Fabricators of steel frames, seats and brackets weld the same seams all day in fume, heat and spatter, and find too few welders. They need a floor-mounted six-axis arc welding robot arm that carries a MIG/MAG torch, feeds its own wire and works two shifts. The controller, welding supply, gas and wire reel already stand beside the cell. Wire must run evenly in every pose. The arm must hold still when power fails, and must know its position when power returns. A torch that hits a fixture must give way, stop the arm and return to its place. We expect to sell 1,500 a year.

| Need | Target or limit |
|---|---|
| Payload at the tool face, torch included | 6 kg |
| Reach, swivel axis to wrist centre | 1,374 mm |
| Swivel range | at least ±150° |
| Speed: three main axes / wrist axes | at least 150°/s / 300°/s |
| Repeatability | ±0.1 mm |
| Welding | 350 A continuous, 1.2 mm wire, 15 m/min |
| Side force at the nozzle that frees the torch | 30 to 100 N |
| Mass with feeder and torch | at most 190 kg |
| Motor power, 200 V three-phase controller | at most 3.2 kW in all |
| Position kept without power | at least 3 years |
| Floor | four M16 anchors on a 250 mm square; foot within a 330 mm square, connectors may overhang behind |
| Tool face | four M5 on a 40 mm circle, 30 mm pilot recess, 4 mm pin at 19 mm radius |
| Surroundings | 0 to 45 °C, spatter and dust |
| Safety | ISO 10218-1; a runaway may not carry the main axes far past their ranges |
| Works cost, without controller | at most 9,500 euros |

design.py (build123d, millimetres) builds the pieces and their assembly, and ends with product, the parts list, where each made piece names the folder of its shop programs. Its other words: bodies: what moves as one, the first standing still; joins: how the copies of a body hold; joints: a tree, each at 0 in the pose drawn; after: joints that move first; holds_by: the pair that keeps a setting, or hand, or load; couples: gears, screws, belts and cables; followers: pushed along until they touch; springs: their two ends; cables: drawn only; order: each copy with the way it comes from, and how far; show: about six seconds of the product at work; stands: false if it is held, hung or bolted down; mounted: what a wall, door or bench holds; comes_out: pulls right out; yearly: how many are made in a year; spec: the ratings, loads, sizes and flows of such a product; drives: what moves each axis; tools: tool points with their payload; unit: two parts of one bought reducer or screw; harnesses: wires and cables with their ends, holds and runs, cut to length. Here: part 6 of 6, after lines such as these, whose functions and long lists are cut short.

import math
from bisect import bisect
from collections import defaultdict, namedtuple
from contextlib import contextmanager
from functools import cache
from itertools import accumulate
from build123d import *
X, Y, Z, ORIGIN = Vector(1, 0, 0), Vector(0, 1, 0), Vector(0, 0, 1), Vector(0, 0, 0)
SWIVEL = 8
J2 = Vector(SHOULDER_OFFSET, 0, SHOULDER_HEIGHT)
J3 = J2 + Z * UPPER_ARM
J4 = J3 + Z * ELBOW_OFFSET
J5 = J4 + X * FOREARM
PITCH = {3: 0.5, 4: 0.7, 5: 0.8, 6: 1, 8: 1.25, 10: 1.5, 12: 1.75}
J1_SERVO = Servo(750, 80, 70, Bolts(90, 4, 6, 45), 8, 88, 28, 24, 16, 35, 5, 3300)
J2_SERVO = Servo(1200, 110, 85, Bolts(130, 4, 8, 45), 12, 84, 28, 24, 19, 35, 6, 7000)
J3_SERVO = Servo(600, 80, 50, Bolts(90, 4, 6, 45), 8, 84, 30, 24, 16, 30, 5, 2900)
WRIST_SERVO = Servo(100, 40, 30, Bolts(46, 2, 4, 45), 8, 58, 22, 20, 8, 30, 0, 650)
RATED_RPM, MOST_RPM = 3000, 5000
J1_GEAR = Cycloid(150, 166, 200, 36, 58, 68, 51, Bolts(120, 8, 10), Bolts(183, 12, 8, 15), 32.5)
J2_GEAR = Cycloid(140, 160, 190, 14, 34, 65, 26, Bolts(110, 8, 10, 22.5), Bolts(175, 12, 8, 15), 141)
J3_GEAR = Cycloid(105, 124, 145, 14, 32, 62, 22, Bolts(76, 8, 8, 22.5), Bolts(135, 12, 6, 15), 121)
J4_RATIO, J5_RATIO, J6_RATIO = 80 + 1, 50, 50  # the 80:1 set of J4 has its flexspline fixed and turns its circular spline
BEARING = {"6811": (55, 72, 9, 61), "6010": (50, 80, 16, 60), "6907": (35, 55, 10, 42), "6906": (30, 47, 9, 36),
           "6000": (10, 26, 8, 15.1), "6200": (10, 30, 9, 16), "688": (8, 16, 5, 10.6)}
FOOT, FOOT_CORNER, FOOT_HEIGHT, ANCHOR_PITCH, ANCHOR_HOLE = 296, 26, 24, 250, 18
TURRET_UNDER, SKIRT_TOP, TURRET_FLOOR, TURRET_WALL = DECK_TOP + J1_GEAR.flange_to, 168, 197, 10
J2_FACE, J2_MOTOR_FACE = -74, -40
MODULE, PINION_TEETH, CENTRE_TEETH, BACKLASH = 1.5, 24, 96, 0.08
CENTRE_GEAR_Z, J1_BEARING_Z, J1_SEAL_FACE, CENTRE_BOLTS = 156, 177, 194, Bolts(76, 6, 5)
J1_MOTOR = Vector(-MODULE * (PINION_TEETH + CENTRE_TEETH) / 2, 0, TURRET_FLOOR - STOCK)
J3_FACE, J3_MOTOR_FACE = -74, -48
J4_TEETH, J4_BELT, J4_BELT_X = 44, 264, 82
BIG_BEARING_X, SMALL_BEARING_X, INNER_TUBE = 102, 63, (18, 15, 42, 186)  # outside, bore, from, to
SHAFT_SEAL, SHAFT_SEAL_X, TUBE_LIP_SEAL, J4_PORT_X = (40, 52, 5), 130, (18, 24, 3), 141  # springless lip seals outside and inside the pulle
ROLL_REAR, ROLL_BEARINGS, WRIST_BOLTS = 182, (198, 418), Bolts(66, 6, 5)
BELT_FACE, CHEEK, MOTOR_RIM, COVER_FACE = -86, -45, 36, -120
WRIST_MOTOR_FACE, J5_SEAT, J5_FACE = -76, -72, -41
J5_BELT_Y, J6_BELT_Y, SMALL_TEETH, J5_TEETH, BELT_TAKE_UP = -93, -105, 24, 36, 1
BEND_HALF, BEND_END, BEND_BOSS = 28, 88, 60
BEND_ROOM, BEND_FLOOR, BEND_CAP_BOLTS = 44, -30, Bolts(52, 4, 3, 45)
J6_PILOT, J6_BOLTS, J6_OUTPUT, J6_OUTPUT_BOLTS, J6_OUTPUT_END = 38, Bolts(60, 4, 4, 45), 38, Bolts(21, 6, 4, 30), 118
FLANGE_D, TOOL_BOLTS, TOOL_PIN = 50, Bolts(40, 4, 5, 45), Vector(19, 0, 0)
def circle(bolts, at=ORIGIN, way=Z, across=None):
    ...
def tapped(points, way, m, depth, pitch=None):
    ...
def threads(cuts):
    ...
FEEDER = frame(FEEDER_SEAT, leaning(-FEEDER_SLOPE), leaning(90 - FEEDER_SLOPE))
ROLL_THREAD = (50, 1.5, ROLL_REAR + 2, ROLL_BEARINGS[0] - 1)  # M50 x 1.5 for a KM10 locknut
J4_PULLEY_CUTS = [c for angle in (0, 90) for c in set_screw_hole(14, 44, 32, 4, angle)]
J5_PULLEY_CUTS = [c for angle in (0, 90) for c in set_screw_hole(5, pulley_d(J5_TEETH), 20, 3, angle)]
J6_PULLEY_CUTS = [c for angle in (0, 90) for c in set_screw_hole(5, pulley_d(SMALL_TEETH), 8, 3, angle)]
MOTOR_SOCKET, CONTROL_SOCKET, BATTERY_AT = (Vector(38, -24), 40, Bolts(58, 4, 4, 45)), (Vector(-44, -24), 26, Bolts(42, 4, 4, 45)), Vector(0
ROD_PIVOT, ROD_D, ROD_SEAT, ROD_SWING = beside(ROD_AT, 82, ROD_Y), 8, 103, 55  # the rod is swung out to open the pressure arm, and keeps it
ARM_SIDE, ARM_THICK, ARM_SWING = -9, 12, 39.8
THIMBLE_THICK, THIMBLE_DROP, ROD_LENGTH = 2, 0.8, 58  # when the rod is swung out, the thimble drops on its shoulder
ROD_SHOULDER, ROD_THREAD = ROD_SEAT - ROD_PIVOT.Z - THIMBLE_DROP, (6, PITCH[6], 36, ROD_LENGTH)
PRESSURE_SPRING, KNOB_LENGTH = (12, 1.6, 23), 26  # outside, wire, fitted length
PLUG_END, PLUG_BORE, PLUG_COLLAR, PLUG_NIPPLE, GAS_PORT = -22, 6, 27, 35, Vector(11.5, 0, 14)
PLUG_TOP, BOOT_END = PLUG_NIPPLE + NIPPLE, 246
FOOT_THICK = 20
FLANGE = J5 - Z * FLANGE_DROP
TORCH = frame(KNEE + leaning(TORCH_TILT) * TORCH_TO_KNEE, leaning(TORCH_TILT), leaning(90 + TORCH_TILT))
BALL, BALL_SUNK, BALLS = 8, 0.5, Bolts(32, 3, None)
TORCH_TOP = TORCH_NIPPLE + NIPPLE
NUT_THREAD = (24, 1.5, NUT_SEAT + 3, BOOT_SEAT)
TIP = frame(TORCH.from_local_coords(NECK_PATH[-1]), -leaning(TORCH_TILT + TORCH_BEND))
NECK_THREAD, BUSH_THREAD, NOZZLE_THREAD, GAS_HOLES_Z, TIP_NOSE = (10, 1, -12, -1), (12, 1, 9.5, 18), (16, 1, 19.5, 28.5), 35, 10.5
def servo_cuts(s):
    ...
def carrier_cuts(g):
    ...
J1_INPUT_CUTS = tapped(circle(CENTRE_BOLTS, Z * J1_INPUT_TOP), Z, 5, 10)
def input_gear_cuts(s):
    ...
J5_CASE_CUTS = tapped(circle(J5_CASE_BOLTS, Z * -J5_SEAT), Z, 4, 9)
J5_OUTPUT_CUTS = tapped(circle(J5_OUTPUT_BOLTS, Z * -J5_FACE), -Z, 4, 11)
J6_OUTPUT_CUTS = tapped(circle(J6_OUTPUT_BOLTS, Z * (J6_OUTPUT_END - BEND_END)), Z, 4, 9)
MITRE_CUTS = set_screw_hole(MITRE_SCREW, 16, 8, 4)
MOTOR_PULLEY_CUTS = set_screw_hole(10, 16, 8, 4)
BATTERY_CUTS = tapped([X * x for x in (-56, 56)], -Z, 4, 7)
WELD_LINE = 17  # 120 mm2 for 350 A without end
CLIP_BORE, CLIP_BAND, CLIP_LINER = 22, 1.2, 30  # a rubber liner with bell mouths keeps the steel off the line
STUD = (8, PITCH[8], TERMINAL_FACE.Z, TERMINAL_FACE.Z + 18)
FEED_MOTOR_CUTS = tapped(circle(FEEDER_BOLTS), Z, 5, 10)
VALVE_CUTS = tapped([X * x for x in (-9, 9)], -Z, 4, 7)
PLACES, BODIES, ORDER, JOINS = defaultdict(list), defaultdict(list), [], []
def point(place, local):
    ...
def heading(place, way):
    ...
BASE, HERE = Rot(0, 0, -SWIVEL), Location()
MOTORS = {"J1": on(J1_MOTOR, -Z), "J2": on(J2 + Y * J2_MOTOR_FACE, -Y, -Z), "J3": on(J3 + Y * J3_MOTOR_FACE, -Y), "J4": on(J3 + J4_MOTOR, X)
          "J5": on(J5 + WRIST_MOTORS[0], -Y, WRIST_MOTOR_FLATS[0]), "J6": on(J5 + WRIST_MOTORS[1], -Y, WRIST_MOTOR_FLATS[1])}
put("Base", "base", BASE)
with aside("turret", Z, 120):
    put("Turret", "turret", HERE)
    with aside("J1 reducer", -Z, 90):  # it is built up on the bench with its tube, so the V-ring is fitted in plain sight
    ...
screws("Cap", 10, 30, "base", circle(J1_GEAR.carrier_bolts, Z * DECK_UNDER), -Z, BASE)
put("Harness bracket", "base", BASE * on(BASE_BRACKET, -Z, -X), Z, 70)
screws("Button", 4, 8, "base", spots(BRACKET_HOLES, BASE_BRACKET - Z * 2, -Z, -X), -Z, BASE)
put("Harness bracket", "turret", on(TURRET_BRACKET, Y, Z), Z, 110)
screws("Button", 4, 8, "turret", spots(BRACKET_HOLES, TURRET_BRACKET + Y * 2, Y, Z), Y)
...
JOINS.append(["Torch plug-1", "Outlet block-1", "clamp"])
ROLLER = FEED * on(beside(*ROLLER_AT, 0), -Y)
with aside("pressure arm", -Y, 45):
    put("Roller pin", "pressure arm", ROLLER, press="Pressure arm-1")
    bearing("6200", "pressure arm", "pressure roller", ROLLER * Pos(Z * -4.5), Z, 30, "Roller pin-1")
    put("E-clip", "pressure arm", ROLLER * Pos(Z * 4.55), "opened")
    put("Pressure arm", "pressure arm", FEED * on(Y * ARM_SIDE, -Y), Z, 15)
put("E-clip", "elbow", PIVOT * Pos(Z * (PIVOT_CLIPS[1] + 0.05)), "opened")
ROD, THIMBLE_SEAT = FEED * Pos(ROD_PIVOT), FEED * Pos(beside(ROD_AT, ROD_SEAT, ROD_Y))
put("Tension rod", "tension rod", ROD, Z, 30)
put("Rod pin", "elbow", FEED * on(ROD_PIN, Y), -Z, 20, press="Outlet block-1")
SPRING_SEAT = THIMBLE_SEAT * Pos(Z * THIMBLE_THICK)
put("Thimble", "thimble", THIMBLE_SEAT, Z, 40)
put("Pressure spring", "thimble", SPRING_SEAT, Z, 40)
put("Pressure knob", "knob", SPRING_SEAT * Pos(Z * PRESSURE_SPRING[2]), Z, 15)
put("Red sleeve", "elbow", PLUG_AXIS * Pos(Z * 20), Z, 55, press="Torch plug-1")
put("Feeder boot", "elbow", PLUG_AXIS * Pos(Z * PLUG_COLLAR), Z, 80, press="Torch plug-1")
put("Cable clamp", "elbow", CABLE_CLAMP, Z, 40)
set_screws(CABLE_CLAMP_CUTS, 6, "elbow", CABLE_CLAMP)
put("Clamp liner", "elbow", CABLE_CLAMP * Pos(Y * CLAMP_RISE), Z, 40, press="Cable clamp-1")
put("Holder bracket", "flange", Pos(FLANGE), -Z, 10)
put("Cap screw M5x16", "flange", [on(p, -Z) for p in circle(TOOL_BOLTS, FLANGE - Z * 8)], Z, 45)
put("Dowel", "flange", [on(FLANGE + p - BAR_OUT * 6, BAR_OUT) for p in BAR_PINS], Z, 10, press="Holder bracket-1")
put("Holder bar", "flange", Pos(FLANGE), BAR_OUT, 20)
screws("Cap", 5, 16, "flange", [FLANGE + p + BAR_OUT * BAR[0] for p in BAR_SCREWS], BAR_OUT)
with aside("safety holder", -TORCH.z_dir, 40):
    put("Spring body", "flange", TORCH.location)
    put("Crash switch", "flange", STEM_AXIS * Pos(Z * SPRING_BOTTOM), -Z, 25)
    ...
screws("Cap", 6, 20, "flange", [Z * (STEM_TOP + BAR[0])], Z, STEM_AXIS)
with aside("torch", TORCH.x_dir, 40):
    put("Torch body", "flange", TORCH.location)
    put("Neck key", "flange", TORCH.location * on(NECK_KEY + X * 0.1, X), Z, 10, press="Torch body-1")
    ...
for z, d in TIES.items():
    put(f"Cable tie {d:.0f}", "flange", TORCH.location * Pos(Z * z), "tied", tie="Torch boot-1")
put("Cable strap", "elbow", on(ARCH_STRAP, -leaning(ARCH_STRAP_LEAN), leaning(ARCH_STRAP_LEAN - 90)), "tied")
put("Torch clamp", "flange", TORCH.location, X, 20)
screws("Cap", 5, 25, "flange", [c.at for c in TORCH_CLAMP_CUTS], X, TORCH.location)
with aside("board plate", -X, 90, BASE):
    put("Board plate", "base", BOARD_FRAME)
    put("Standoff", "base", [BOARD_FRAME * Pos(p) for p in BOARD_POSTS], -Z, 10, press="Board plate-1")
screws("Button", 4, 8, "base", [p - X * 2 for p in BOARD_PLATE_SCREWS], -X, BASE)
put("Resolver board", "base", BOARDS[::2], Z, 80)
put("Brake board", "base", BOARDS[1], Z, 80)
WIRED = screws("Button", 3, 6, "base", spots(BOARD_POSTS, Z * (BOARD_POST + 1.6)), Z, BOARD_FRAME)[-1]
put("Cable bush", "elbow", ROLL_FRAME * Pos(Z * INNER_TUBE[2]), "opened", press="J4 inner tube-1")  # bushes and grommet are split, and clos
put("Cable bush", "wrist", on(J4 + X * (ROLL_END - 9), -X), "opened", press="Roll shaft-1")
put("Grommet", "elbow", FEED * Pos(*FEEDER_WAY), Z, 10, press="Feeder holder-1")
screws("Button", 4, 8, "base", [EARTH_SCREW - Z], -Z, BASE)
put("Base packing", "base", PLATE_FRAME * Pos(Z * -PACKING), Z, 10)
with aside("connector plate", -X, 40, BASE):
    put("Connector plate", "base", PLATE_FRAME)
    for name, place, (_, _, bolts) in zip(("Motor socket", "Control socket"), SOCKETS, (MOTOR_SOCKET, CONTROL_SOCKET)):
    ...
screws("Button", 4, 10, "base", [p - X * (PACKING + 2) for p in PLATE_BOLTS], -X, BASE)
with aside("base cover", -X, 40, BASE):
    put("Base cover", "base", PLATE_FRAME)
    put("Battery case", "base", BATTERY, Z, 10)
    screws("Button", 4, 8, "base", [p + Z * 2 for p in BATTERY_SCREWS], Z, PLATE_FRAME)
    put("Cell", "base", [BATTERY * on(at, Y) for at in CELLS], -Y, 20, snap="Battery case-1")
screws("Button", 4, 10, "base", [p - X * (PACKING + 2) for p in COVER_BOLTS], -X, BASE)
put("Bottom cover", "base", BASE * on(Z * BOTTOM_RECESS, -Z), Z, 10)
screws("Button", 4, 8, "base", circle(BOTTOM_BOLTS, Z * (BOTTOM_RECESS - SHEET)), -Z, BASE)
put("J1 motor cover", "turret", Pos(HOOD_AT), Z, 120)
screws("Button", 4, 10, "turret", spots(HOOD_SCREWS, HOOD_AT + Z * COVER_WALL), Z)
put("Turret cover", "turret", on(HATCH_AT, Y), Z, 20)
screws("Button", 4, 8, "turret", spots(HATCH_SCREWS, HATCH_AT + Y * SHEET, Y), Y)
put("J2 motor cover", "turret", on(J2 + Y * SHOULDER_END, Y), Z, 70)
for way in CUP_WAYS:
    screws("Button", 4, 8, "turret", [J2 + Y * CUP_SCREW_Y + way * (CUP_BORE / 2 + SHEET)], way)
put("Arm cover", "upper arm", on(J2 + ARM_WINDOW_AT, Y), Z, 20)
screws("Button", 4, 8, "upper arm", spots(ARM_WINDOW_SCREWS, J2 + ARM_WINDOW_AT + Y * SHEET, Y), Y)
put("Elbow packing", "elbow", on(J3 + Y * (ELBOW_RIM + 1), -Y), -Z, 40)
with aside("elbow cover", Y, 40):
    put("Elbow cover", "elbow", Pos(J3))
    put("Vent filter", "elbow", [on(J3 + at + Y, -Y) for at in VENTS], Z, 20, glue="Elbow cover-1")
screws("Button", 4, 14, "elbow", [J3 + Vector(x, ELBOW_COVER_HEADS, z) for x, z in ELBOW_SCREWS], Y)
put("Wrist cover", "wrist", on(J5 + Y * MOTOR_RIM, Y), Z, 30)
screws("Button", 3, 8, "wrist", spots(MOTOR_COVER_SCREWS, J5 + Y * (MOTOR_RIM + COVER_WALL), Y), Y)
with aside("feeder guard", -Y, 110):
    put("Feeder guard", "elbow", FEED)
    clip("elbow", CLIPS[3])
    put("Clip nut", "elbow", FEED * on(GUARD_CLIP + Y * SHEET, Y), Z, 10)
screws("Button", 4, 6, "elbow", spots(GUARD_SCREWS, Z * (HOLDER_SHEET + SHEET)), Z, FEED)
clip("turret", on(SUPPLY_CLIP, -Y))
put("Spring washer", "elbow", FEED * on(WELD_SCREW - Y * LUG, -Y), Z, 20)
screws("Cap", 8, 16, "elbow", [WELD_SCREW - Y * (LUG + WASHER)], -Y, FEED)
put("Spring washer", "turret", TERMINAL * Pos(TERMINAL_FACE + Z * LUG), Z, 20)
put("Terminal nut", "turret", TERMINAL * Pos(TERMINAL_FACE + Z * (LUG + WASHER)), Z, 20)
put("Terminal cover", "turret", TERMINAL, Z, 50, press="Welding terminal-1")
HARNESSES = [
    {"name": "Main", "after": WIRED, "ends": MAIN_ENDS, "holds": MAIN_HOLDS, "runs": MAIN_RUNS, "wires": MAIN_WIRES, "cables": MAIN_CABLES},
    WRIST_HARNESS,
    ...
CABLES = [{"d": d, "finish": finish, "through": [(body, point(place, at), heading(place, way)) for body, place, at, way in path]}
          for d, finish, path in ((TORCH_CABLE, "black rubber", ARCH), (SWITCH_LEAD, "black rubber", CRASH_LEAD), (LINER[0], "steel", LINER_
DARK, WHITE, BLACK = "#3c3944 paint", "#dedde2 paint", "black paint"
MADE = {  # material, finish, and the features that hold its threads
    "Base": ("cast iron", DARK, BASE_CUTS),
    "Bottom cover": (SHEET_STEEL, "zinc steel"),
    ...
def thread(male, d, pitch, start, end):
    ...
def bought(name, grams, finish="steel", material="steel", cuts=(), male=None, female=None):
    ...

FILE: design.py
def servo_parts(name, s):
    sold_as = f"AC servo motor {s.watts} W, 200 V, {RATED_RPM} rpm rated, {MOST_RPM} at most, {s.square} mm flange, {s.pilot} mm pilot, with oil seal, 24 V spring brake and resolver"
    shares = {"stator": (0.54, BLACK), "rotor": (0.22, "steel"), "brake": (0.2, "blackened steel"), "resolver": (0.04, "red paint")}
    return {f"{name} motor {part}": bought(sold_as, round(share * s.grams), finish, cuts=servo_cuts(s) if part == "stator" else ()) for part, (share, finish) in shares.items()}


def bearing_parts(kind, grams):
    sold_as = f"BEARING {kind}" if kind in ("688", "6000", "6200") else "{} ball bearing {} {}x{}x{}".format("sealed" if kind == "6010" else "shielded", kind, *BEARING[kind])
    return {f"Bearing {kind} {side} ring": bought(sold_as, round(share * grams)) for side, share in (("inner", 0.35), ("outer", 0.65))}


STANDARDS = {"Cap": "ISO4762", "Button": "ISO7380", "Set": "ISO4026"}
J1_UNIT, J2_UNIT, J3_UNIT = "hollow cycloidal reducer size 35, 32.5:1", "cycloidal reducer size 40, 141:1, with input gear", "cycloidal reducer size 20, 121:1, with input gear"
J4_UNIT, J5_UNIT, J6_UNIT = "hollow strain wave reducer set size 17, 80:1", "hollow strain wave reducer size 17, 50:1, with crossed roller bearing", "strain wave reducer size 14, 50:1, with crossed roller bearing"
FEED_UNIT, NYLON, RUBBER = "wire feed gear motor 24 V 65 W, 24:1, with encoder", ("black plastic", "PA6"), ("black rubber", "rubber NBR")
TORCH_CABLE_END = "coaxial torch cable 350 A, 55 mm2 of copper braid on a gas tube, stripped end"
BOUGHT = {
    **{name: {"bought": f"{STANDARDS[name.split()[0]]} {name.split()[2]}"} for name in PLACES if " screw M" in name},
    **servo_parts("J1", J1_SERVO), **servo_parts("J2", J2_SERVO), **servo_parts("J3", J3_SERVO), **servo_parts("Wrist", WRIST_SERVO),
    **bearing_parts("6811", 83), **bearing_parts("6010", 260), **bearing_parts("6907", 75), **bearing_parts("6906", 50),
    **bearing_parts("6000", 19), **bearing_parts("6200", 32), **bearing_parts("688", 4),
    "J1 reducer case": bought(J1_UNIT, 4000), "J1 reducer carrier": bought(J1_UNIT, 6400, cuts=carrier_cuts(J1_GEAR)), "J1 reducer input": bought(J1_UNIT, 1100, cuts=J1_INPUT_CUTS),
    "J2 reducer case": bought(J2_UNIT, 3000, DARK), "J2 reducer carrier": bought(J2_UNIT, 6300, cuts=carrier_cuts(J2_GEAR)), "J2 input gear": bought(J2_UNIT, 350, cuts=input_gear_cuts(J2_SERVO)),
    "J3 reducer case": bought(J3_UNIT, 1700, WHITE), "J3 reducer carrier": bought(J3_UNIT, 3000, cuts=carrier_cuts(J3_GEAR)), "J3 input gear": bought(J3_UNIT, 230, cuts=input_gear_cuts(J3_SERVO)),
    "J4 flexspline": bought(J4_UNIT, 110), "J4 wave generator": bought(J4_UNIT, 45), "J4 circular spline": bought(J4_UNIT, 95),
    "J5 reducer case": bought(J5_UNIT, 450, cuts=J5_CASE_CUTS), "J5 reducer output": bought(J5_UNIT, 230, cuts=J5_OUTPUT_CUTS), "J5 reducer input": bought(J5_UNIT, 120),
    "J6 reducer case": bought(J6_UNIT, 190), "J6 reducer output": bought(J6_UNIT, 110, "blackened steel", cuts=J6_OUTPUT_CUTS), "J6 reducer input": bought(J6_UNIT, 40),
    "Mitre gear": bought("hardened mitre gear, module 1, 20 teeth, bore 8", 16, cuts=MITRE_CUTS),
    "J4 pulley": bought("timing pulley HTD 3M, 44 teeth, bore 32", 20, "aluminium", "aluminium", J4_PULLEY_CUTS),
    "J5 pulley": bought("timing pulley HTD 3M, 36 teeth, bore 20", 13, "aluminium", "aluminium", J5_PULLEY_CUTS),
    "J6 pulley": bought("timing pulley HTD 3M, 24 teeth, bore 8", 7, "aluminium", "aluminium", J6_PULLEY_CUTS),
    "J4 motor pulley": bought("flanged timing pulley HTD 3M, 44 teeth, bore 8", 38, "aluminium", "aluminium", MOTOR_PULLEY_CUTS),
    "Wrist motor pulley": bought("flanged timing pulley HTD 3M, 24 teeth, bore 8", 13, "aluminium", "aluminium", MOTOR_PULLEY_CUTS),
    **{f"{axis} belt": bought(f"timing belt HTD {length}-3M-6", 5, *RUBBER) for axis, length in (("J4", J4_BELT), ("J5", 351), ("J6", 333))},
    **{name: {"bought": "ORING " + name.split()[1]} for name in PLACES if name.startswith("O-ring")},
    **{f"V-ring {shaft}": bought(f"V-ring seal {shaft}, type A", grams, *RUBBER) for shaft, grams in ((18, 1), (45, 4))},
    **{f"Shaft seal {sizes[0]}": bought("springless radial shaft seal {}x{}x{} FKM".format(*sizes), grams, "black rubber", "rubber FKM") for sizes, grams in ((SHAFT_SEAL, 6), (TUBE_LIP_SEAL, 1))},
    "Snap ring 30": {**bought("snap ring DIN 471 30x1.5", 3, "blackened steel", "spring steel"), "flexible": True},
    "E-clip": {"bought": "DIN6799 8", "flexible": True},
    "Locknut": bought("bearing locknut KM10 M50x1.5", 140, female=(50, 1.5, 0, 11)),
    "Lock washer": bought("lock washer MB10", 8),
    "Dowel": {"bought": "ISO2338 4x10"},
    "Stay pin": {"bought": f"ISO2338 4x{FOOT_THICK}"},
    "Rod pin": {"bought": "ISO2338 4x18"},
    "Neck key": {"bought": "ISO2338 4x6"},
    "Ceramic pin": bought("zirconia locating pin 4x10", 1, "white plastic", "ceramic"),
    "Ball": {"bought": f"BALL {BALL}"},
    "Standoff": {"bought": "STANDOFF M3x8"},
    "Union nut": {"bought": "ISO4035 M12"},
    "Terminal nut": {"bought": "ISO4032 M8"},
    "Spring washer": bought("conical spring washer DIN 6796 M8", 3, "blackened steel", "spring steel"),
    "Cable gland": {"bought": "GLAND M12"},
    "Vent filter": bought("self-adhesive filter mat G4, 34x34x5", 1, "white plastic", "foam"),
    "Eyebolt": bought("eyebolt DIN 580 M12", 170, "blackened steel", male=(12, 1.75, 0, -20.5)),
    "Motor socket": bought("circular panel socket, 37 solder contacts, 500 V 13 A", 120, "aluminium", "aluminium", tapped(circle(MOTOR_SOCKET[2]), -Z, 4, 4)),
    "Control socket": bought("circular panel socket, 26 solder contacts, 200 V 5 A", 55, "aluminium", "aluminium", tapped(circle(CONTROL_SOCKET[2]), -Z, 4, 4)),
    "Battery case": bought("battery case for six 1/2 AA cells in parallel, with blocking diodes and a 0.5 A fuse", 35, *NYLON, BATTERY_CUTS),
    "Cell": bought("lithium primary cell ER14250 3.6 V 1.2 Ah", 10, "#6a3f9a plastic"),
    "Limit switch": bought("sealed ball plunger limit switch 24 V 1 A, normally closed, with its cable", 90, "grey paint", "zinc"),
    "Fan": bought("fan 24 V 1.5 W, 40x10, with leads", 16, *NYLON),
    "Conduit gland": bought("two-part flanged fitting for divisible corrugated conduit M25, straight", 22, *NYLON),
    "Conduit elbow": bought("two-part flanged fitting for divisible corrugated conduit M25, slanted", 30, *NYLON),
    "Cable bush": bought("split rubber cable bush 15/25", 5, *RUBBER),
    "Grommet": bought("split rubber grommet 10/20", 2, *RUBBER),
    "Clamp liner": bought("split rubber liner 17/26", 13, *RUBBER),
    "Cable clip": bought(f"P-clip {CLIP_BORE}", 11, "zinc steel"),
    "Clip liner": bought(f"split rubber cable bush {WELD_LINE}/{CLIP_BORE} with bell mouths", 6, "black rubber", "rubber EPDM"),
    "Clip nut": {"bought": "ISO4032 M5"},
    "Welding terminal": bought("insulated welding terminal with M8 stud, 350 A", 90, "grey plastic", "PBT-GF30", male=STUD),
    "Terminal cover": bought("rubber cover for a stud terminal M8", 35, "#8a2838 rubber", "rubber EPDM"),
    "Feed motor": bought(FEED_UNIT, 1700, BLACK, cuts=FEED_MOTOR_CUTS), "Feed motor shaft": bought(FEED_UNIT, 100),
    "Gas valve": bought("gas solenoid valve 24 V 5 W with push-in fittings 6", 160, "black plastic", "brass", VALVE_CUTS),
    "Wire union": bought("insulating bulkhead union M12 for the wire conduit", 8, *NYLON, male=(12, 1.75, 0, -12)),
    "Gas inlet": bought("bulkhead union M12, hose nipple 8 to push-in 6", 20, "nickel", "brass", male=(12, 1.75, 0, -14)),
    "Gas fitting": bought("push-in fitting M5 for 6 mm hose, with sealing washer", 6, "nickel", "brass", male=(5, 0.8, 0, -5)),
    "Wire liner": bought("coiled steel liner for 1.2 mm wire, sleeved, with M8x1 nipple", 9, "brass", male=(8, 1, PLUG_END, PLUG_END + 9)),
    "Cable braid": bought(TORCH_CABLE_END, 17, "copper", "copper"), "Cable gas tube": bought(TORCH_CABLE_END, 1, *RUBBER),
    "Ferrule": bought("copper crimp ferrule for a 350 A torch cable", 24, "copper", "copper"),
    "Sensor socket": bought("two-pole panel socket M8 with its plug", 8, *NYLON, male=(8, 1.25, 0, -14)),
    "Crash switch": bought("precision plunger switch M8 with 5 mm overtravel, 24 V 0.1 A, normally closed, with leads", 15, male=(8, 1.25, 0, 33)),
    "Contact tip": bought("contact tip M6 for 1.2 mm wire", 10, "copper", "copper", male=(6, 1, 40, 48)),
    "Neck sleeve": bought("silicone glass sleeving 14, to 250 C", 12, "black rubber", "silicone"),
    "Nozzle bush": bought("nozzle insulator 350 A of mica-filled thermoset with brass threads, to 450 C", 9, "#2a2428 plastic", "mica", male=NOZZLE_THREAD, female=(*BUSH_THREAD[:2], 10, BUSH_THREAD[3] + 1)),
    "Cable strap": bought("hook-and-loop cable strap 16 x 150", 2, "black fabric", "fabric"),
    **{name: {**bought("cable tie 3.6 x 140", 1, *NYLON), "flexible": True} for name in PLACES if name.startswith("Cable tie")},
    "Gas orifice": bought("ceramic gas orifice 350 A", 4, "white plastic", "ceramic"),
}
PIECES = {**BOUGHT, **{name: {"folder": name.lower().replace(" ", "_"), "material": material, "finish": finish, **({"threads": threads(*cuts)} if cuts else {})}
                       for name, (material, finish, *cuts) in MADE.items()}}

for name, sizes in (("Roll shaft", ROLL_THREAD), ("Tip body", NECK_THREAD), ("Tip body", BUSH_THREAD), ("Torch insulator", NUT_THREAD), ("Tension rod", ROD_THREAD)):
    PIECES[name]["threads"].append(thread(True, *sizes))


def hinge(name, link, moves, at, axis, limits=None):
    return {"name": name, "type": "hinge", "on": link, "moves": moves, "at": point(HERE, at), "axis": heading(HERE, axis), **({"range": limits} if limits else {})}


def spindle(name, link, at, axis):
    return hinge(name, link, name, at, axis)


def drive(joint, motor, s, ratio, efficiency, reducer, speed):
    """Rated and peak torque are what the motor gives through its gearing, or what the reducer bears if that is less."""
    torque = efficiency * ratio * s.watts / (RATED_RPM * math.pi / 30)
    rated, peak = (math.floor(min(times * torque, most)) for times, most in zip((1, 3), reducer))
    return {"joint": joint, "by": [motor.format("stator"), motor.format("rotor")], "rated": rated, "peak": peak, "speed": speed, "brake": True}


GAS_FLOWS = [{"of": "argon", "bar": 0.1, "in": point(PLUG_AXIS, GAS_PORT + X * 6), "out": point(PLUG_AXIS, Vector(2.4, 0, PLUG_TOP - 1))},
             {"of": "argon", "bar": 0.1, "in": point(TORCH.location, Z * (TORCH_TOP - 1)), "out": point(TIP.location, Vector(5, 0, 75))}]
LOADS = [{"on": "Nozzle-1", "newtons": 77, "way": heading(TORCH.location, X)}, {"on": "Cable clamp-1", "newtons": 100, "way": -Z}]  # the holder's hardest trip; a pull on the torch cable
product = {
    "name": "Arc welding robot",
    "yearly": 1500,
    "pieces": PIECES,
    "bodies": BODIES,
    "joins": JOINS,
    "joints": [  # the ranges of J1 to J6 are the controller's; the switch and the stops of J1 to J3 lie 1 to 3.5 degrees beyond them
        hinge("J1", "base", "turret", Z * TURRET_UNDER, Z, [-170 - SWIVEL, 170 - SWIVEL]),
        hinge("J2", "turret", "upper arm", J2 + Y * J2_FACE, Y, [-90, 155]),
        hinge("J3", "upper arm", "elbow", J3 + Y * J3_FACE, Y, [-180, 85]),
        hinge("J4", "elbow", "wrist", J4 + X * ROLL_BEARINGS[1], X, [-180, 180]),
        hinge("J5", "wrist", "bend", J5 + Y * CHEEK, Y, [-230, 50]),
        hinge("J6", "bend", "flange", J5 - Z * J6_OUTPUT_END, Z, [-360, 360]),
        spindle("J1 input", "turret", Z * J1_BEARING_Z, Z),
        spindle("J1 rotor", "turret", J1_MOTOR, Z),
        spindle("J2 rotor", "turret", MOTORS["J2"].position, Y),
        spindle("J3 rotor", "elbow", MOTORS["J3"].position, Y),
        spindle("J4 input", "elbow", J4 + X * BIG_BEARING_X, X),
        spindle("J4 rotor", "elbow", MOTORS["J4"].position, X),
        spindle("J5 input", "wrist", J5 + Y * J5_SEAT, Y),
        spindle("J5 rotor", "wrist", MOTORS["J5"].position, Y),
        spindle("J6 input", "bend", J5 - Z * BEND_END, Z),
        spindle("J6 cross shaft", "bend", J5 + Y * BEND_FLOOR, Y),
        spindle("J6 rotor", "wrist", MOTORS["J6"].position, Y),
        spindle("feed roll", "elbow", FEED_MOTOR.position, Y),
        {**hinge("tension rod", "elbow", "tension rod", ROD.position, Y, [0, ROD_SWING]), "holds_by": ["Thimble-1", "Pressure arm-1"]},
        {**hinge("thimble", "tension rod", "thimble", THIMBLE_SEAT.position, FEEDER.z_dir, [-THIMBLE_DROP, 3]), "type": "slide"},
        {**hinge("pressure arm", "elbow", "pressure arm", PIVOT.position, -Y, [0, ARM_SWING]), "after": {"tension rod": ROD_SWING}, "holds_by": "hand"},
        spindle("pressure roller", "pressure arm", ROLLER.position, Y),
        {**hinge("knob", "tension rod", "knob", SPRING_SEAT.position, FEEDER.z_dir, [-6 * 360, 12 * 360]), "type": "screw", "pitch": PITCH[6], "comes_out": True,
         "holds_by": ["Pressure spring-1", "Pressure knob-1"]},
    ],
    "followers": [{"joint": "thimble", "between": ["Thimble-1", "Pressure arm-1"], "toward": -1}],
    "springs": [{"copy": "Pressure spring-1", "from": ["thimble", point(SPRING_SEAT, ORIGIN)], "to": ["knob", point(SPRING_SEAT, Z * PRESSURE_SPRING[2])]}],
    "couples": [
        {"follows": "J1 input", "drive": "J1", "ratio": J1_GEAR.ratio, "between": ["J1 reducer input-1", "J1 reducer carrier-1"], "unit": True},
        {"follows": "J1 rotor", "drive": "J1 input", "ratio": -CENTRE_TEETH / PINION_TEETH, "between": ["J1 pinion-1", "Centre gear-1"]},
        {"follows": "J2 rotor", "drive": "J2", "ratio": 1 - J2_GEAR.ratio, "between": ["J2 input gear-1", "J2 reducer case-1"], "unit": True},
        {"follows": "J3 rotor", "drive": "J3", "ratio": J3_GEAR.ratio - 1, "between": ["J3 input gear-1", "J3 reducer case-1"], "unit": True},
        {"follows": "J4 input", "drive": "J4", "ratio": J4_RATIO, "between": ["J4 wave generator-1", "J4 circular spline-1"], "unit": True},
        {"follows": "J4 rotor", "drive": "J4 input", "between": ["J4 motor pulley-1", "J4 pulley-1"], "belt": "J4 belt-1"},
        {"follows": "J5 input", "drive": "J5", "ratio": -J5_RATIO, "between": ["J5 reducer input-1", "J5 reducer output-1"], "unit": True},
        {"follows": "J5 rotor", "drive": "J5 input", "between": ["Wrist motor pulley-1", "J5 pulley-1"], "belt": "J5 belt-1"},
        {"follows": "J6 input", "drive": "J6", "ratio": -J6_RATIO, "between": ["J6 reducer input-1", "J6 reducer output-1"], "unit": True},
        {"follows": "J6 cross shaft", "drive": "J6 input", "ratio": -1, "between": ["Mitre gear-1", "Mitre gear-2"]},
        {"follows": "J6 rotor", "drive": "J6 cross shaft", "between": ["Wrist motor pulley-2", "J6 pulley-1"], "belt": "J6 belt-1"},  # J5 turns this pulley too
        {"follows": "pressure roller", "drive": "feed roll", "between": ["Bearing 6200 outer ring-1", "Drive roll-1"], "friction": True},  # by way of the welding wire
    ],
    "drives": [
        drive("J1", "J1 motor {}-1", J1_SERVO, J1_GEAR.ratio * CENTRE_TEETH / PINION_TEETH, 0.8, (340, 850), 170),
        drive("J2", "J2 motor {}-1", J2_SERVO, J2_GEAR.ratio - 1, 0.8, (410, 1020), 190),
        drive("J3", "J3 motor {}-1", J3_SERVO, J3_GEAR.ratio - 1, 0.8, (165, 410), 190),
        drive("J4", "Wrist motor {}-1", WRIST_SERVO, J4_RATIO, 0.6, (22, 43), 370),  # its two lip seals take 0.05 N m of the motor
        drive("J5", "Wrist motor {}-2", WRIST_SERVO, J5_RATIO * J5_TEETH / SMALL_TEETH, 0.7, (16, 34), 375),
        {**drive("J6", "Wrist motor {}-3", WRIST_SERVO, J6_RATIO, 0.7, (6, 18), 600), "with": "J5"},
        {"joint": "feed roll", "by": ["Feed motor-1", "Feed motor shaft-1"], "rated": 3, "peak": 6, "speed": 900},
    ],
    "tools": [{"on": "Tool flange-1", "at": point(HERE, FLANGE), "payload_kg": 6}],
    "harnesses": HARNESSES,
    "cables": CABLES,
    "order": ORDER,
    "show": [
        {"move": {"J1": -35, "J2": 22, "J3": 8, "J4": 25, "J5": -25, "J6": 40}, "seconds": 1.5},
        {"move": {"J1": 15, "J2": 30, "J3": -2, "J4": -25, "J5": -30, "J6": -40, "feed roll": 1440}, "seconds": 2.5, "steady": True},
        {"move": {"J1": 140, "J2": -15, "J3": -10, "J4": 0, "J5": -10, "J6": 0}, "seconds": 1.5},
        {"move": {"J1": 0, "J2": 0, "J3": 0, "J5": 0}, "seconds": 1.5},
    ],
    "stands": False,
    "mounted": ["Base-1"],
    # 161 kg of robot and about 7 kg of feeder and torch; the foot takes four M16 anchors
    "spec": {"grams": 168000, "volts": 200, "watts": 2850, "flows": GAS_FLOWS, "loads": LOADS,
             "mates": [["Base-1", f"holes {ANCHOR_PITCH}"], ["Tool flange-1", f"PCD {TOOL_BOLTS.d}"]]},
}
